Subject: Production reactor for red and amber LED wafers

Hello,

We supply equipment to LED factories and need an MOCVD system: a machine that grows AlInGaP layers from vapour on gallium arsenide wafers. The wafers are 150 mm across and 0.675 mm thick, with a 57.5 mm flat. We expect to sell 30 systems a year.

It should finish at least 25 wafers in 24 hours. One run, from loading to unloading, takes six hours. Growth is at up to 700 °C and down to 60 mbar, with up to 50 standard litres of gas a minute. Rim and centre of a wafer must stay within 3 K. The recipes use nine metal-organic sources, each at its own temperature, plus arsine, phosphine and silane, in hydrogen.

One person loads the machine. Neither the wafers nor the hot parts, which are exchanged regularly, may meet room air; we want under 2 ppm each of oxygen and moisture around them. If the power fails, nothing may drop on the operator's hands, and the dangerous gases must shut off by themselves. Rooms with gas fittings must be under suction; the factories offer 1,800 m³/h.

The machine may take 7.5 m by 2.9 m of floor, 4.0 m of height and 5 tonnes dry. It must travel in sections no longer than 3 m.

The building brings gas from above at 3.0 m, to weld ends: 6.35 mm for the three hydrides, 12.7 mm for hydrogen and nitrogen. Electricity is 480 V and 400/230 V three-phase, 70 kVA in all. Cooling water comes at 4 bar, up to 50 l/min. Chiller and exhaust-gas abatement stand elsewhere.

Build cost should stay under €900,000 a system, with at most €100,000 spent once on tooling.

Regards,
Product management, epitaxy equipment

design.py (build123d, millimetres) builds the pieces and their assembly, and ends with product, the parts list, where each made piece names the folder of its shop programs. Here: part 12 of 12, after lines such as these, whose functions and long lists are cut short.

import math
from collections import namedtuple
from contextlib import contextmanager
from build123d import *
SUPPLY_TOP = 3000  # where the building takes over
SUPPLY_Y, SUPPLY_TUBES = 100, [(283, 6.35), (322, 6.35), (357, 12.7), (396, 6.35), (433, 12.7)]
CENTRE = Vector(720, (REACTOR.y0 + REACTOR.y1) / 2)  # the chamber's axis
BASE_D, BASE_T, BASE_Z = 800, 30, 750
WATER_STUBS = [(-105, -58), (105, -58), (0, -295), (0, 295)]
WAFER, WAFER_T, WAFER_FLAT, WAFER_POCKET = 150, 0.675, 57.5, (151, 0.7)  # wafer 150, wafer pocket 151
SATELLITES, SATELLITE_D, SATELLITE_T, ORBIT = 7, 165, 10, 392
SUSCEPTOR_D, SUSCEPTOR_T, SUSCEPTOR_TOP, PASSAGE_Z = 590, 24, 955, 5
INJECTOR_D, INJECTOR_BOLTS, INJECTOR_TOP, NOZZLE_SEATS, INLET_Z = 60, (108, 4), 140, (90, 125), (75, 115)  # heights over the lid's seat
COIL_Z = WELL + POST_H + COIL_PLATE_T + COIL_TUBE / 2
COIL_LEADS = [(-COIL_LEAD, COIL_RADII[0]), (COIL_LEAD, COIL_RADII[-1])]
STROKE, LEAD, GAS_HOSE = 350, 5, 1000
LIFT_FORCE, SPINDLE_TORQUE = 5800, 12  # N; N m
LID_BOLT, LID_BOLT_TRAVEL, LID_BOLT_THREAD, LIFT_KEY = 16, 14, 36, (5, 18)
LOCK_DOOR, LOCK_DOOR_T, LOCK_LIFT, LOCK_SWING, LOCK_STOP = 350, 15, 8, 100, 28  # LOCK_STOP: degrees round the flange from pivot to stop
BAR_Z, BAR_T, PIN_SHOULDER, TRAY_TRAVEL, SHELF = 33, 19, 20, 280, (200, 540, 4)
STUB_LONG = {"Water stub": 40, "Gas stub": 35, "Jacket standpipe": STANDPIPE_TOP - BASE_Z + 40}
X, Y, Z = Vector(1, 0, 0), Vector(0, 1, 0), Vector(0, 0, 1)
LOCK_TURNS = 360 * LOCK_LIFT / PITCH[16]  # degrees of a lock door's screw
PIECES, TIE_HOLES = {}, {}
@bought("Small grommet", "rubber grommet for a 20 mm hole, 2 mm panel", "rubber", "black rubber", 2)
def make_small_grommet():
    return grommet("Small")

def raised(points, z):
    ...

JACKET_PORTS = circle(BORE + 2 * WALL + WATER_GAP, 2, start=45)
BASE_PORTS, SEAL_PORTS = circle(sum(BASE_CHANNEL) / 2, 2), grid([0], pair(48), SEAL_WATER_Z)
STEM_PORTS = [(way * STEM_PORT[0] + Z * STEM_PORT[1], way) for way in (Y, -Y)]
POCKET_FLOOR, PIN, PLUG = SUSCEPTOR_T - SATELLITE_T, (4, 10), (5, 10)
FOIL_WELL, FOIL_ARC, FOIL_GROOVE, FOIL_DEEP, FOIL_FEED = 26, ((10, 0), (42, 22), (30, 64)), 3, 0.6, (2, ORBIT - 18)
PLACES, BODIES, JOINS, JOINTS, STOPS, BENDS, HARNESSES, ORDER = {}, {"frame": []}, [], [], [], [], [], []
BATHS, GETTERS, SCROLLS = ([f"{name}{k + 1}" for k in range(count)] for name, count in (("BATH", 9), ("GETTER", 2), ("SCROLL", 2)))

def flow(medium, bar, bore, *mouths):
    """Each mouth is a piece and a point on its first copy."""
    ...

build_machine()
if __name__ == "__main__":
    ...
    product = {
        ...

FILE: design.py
        "pieces": PIECES,
        "bodies": BODIES,
        "joins": JOINS,
        "joints": JOINTS,
        "stops": STOPS,
        "bends": BENDS,
        "couples": [
            {"follows": "lift screw", "drive": "lid", "ratio": -360 / LEAD, "between": ["Ball screw-1", "Ball nut-1"], "unit": True},
            {"follows": "spindle motor", "drive": "susceptor", "between": ["Motor pulley-1", "Spindle pulley-1"], "belt": "Belt-1"},
        ],
        "drives": [
            # 1.27 N m through 5:1 onto a lead of 5, with 73% left after gearbox, screw and ways
            {"joint": "lid", "by": ["Lift motor case-1", "Lift motor shaft-1"], "rated": LIFT_FORCE, "peak": 12000, "speed": 25, "brake": True},
            # 5 N m at 60 rpm through the belt's 3:1
            {"joint": "susceptor", "by": ["Gear motor case-1", "Gear motor shaft-1"], "rated": SPINDLE_TORQUE, "peak": 14, "speed": 120, "brake": False},
            {"joint": "throttle", "by": ["Throttle motor case-1", "Throttle motor shaft-1"], "rated": 1.2, "peak": 1.2, "speed": 90, "brake": False},
            {"joint": "lid bolt", "by": ["Lid bolt case-1", "Lid bolt-1"], "rated": 15, "peak": 15, "speed": 100, "brake": False},
        ],
        "tools": [{"on": "Susceptor-1", "at": list(CENTRE + Z * SUSCEPTOR_TOP), "payload_kg": 0.5}],
        "order": ORDER,
        # Supplies, both from the building through the pull box; each main breaker has a lockable handle in the operator's door:
        #   480 V three-phase, 53 A: main breaker 1, heater contactor, "Generator cable", generator, "Generator lead", capacitor box, coil.
        #   400/230 V three-phase, 22 A: main breaker 2 and the branch breakers; "Floor cables", through load contactor 3, to nine baths, two getters, the box purifier
        #     and, through load contactors 1, 2 and 4, one each, to process pump, lid seal pump and antechamber pump; a cord each to recipe computer and gas alarm unit.
        #   24 V, 2 x 20 A, from the control supplies through the fused terminal row: "Control wiring".
        # Lid motor and brake: servo drive, "Lift motor feed" and "Lift motor lead". Spindle and throttle motors: a motor drive and a cable each.
        # Flow and pressure controllers, concentration monitors and pilot islands: bus hub, "Gas panel bus", "drop" and "controllers".
        # Push and purge controllers: "Push controller bus", "Purge controller bus". Two-hand desk with a stop button, without which the lid does not move: "Lid desk bus", from the generator on.
        # Gas, hydrogen, changeover, exhaust and shut-off valves: pilot hoses from the islands. Generator set point: "Generator bus".
        # Vent balances and pressure gauge: "Balance bus", "Balance link", "Gauge bus". Thermocouple: "Far doors", to an input of the controller.
        # Pyrometer, lid sensors, lid bolt and seal valve: "Lid instruments", "Box instruments", bus hub. Signal tower: the controller's outputs.
        # The seal valve opens to its pump only while the lid is down; the lift starts only when the room between the rings is vented to the box's pressure.
        # Stop buttons, door and draught switches, a flow switch for each water circuit, thermal cut-out, the thermocouple's limit contact, gas alarm: "Gas doors", "Far doors", interlock board, safety relay,
        #   which drops the heater contactor, the drives and the pilot valves; without pilot gas the hydrogen is shut and nitrogen purges all panels.
        # A stop button also drops all four load contactors, the gas alarm the third. Computer, gas alarm unit and 24 V stay on.
        # Earth: earth block, each load's cable, the stud in the power cabinet's floor, a strap to each of its doors, and the bolts from frame to frame.
        "harnesses": HARNESSES,
        "carries": [{"on": ["Tray-1"], "newtons": 100}],  # a set of graphite parts
        "fills": [{"in": f"Bath-{k + 1}", "of": "water", "litres": 2} for k in range(len(BATHS))],  # half of it is glycol
        "show": [
            {"move": {"gas door 1 latch": 90, "power door 1 latch": 90, "inner lock door screw": LOCK_TURNS, "lid bolt": LID_BOLT_TRAVEL}, "seconds": 0.5},
            {"move": {"gas door 1": 90, "power door 1": 80, "inner lock door": LOCK_SWING}, "seconds": 1},
            {"move": {"gas door 2": 90, "lid": STROKE, "tray": TRAY_TRAVEL}, "seconds": 1.2},
            {"move": {"susceptor": 360, **{f"satellite {k + 1}": 1080 for k in range(SATELLITES)}, "tray": 0, "lid bolt": 0}, "seconds": 1.6, "steady": True},
            {"move": {"lid bolt": LID_BOLT_TRAVEL}, "seconds": 0.2},
            {"move": {"gas door 2": 0, "lid": 0, "inner lock door": 0}, "seconds": 1},
            {"move": {"gas door 1": 0, "power door 1": 0, "inner lock door screw": 0, "lid bolt": 0, "throttle": 70, "susceptor": 540}, "seconds": 1},
        ],
        "spec": {
            "size": [6750, 2550, 3630],  # over pull box, gloves and stack
            "grams": 4200000,
            "volts": 480,
            "watts": 59000,  # 44 kVA for the heater, 15 for the rest
            "wafer": WAFER,
            "rpm": 15,
            "range_c": [600, 800],
            "hot": {"Susceptor-1": 800},
            "mbar": 50,  # the lowest process pressure
            "bar": 3,  # hydrogen and hydrides; the nitrogen comes at 7, for the pilot valves
            "vacuum": ["Chamber wall-1", "Chamber base-1", "Chamber flange-1", "Lid-1", "Trap shell-1", "Foreline-1", "Lock tube-1"],
            "wetted": ["Vent run manifold-1", "Run line-1", "Injector body-1", "Ceiling-1", "Susceptor-1", "Satellite-1", "Collector trough-1"],
            "meets": ["H2", "AsH3", "PH3", "SiH4"],
            "work": [{"drive": "lid", "by": "motor", "out": "lid", "travel": STROKE, "newtons": 2100, "rated": LIFT_FORCE}],
            "loads": [{"in": "Chamber wall-1", "bar": 1}, {"in": "Water jacket-1", "bar": 4}, {"joint": "susceptor", "newton_metres": SPINDLE_TORQUE}],
            "flows": [
                flow("hydrogen", 0.2, 4, ("Injector body", Z * INJECTOR_TOP), ("KF40 flange", Z * 10)),  # over the wafers to the exhaust
                flow("nitrogen", 0.3, 2, ("Union rotor", -Z * 30), ("Susceptor", X * (FOIL_FEED[1] / 2) + Z * (POCKET_FLOOR - 2))),  # under a satellite
                flow("water", 4, 6, ("Chamber base", JACKET_PORTS[1] + Z * 5), ("Chamber base", JACKET_PORTS[0] + Z * 5)),
                flow("water", 4, 8, *[("Outer channel cover", point) for point in raised(WATER_STUBS[2:], STUB_LONG["Water stub"])]),
                flow("water", 4, 3, *[("Inner nozzle", point + way * 10) for point, way in STEM_PORTS]),
                flow("water", 4, 8, *[("Base channel cover", point) for point in raised(BASE_PORTS, 2)]),
                flow("water", 4, 7, *[(piece, point) for piece, point in zip(("Induction coil", "Outer coil"), raised(COIL_LEADS, BASE_Z - COIL_Z))]),
            ],
            "mates": [
                ["Satellite-1", "wafer pocket 150"],
                ["Wafer-1", "wafer 150"],
                ["KF40 flange-1", "KF40 flange"],
                ["Exhaust valve-1", "KF40 flange"],
                ["KF40 ring-1", "KF40 ring"],
                ["KF40 clamp-1", "KF40 clamp"],
                ["ISO63 flange-1", "ISO-K63 flange"],
                ["ISO63 ring-1", "ISO63 ring"],
                ["Flow controller-1", "MFC foot"],
                ["Face seal stub-1", "face seal 1/4 male"],
                ["Face seal nut-1", "face seal 1/4 female"],
                *[[f"{size} supply tube-1", f"weld end {d}", [x, SUPPLY_Y, SUPPLY_TOP], list(Z)] for size, (x, d) in zip(("Small", "Large"), SUPPLY_TUBES[::2])],
            ],
        },
    }
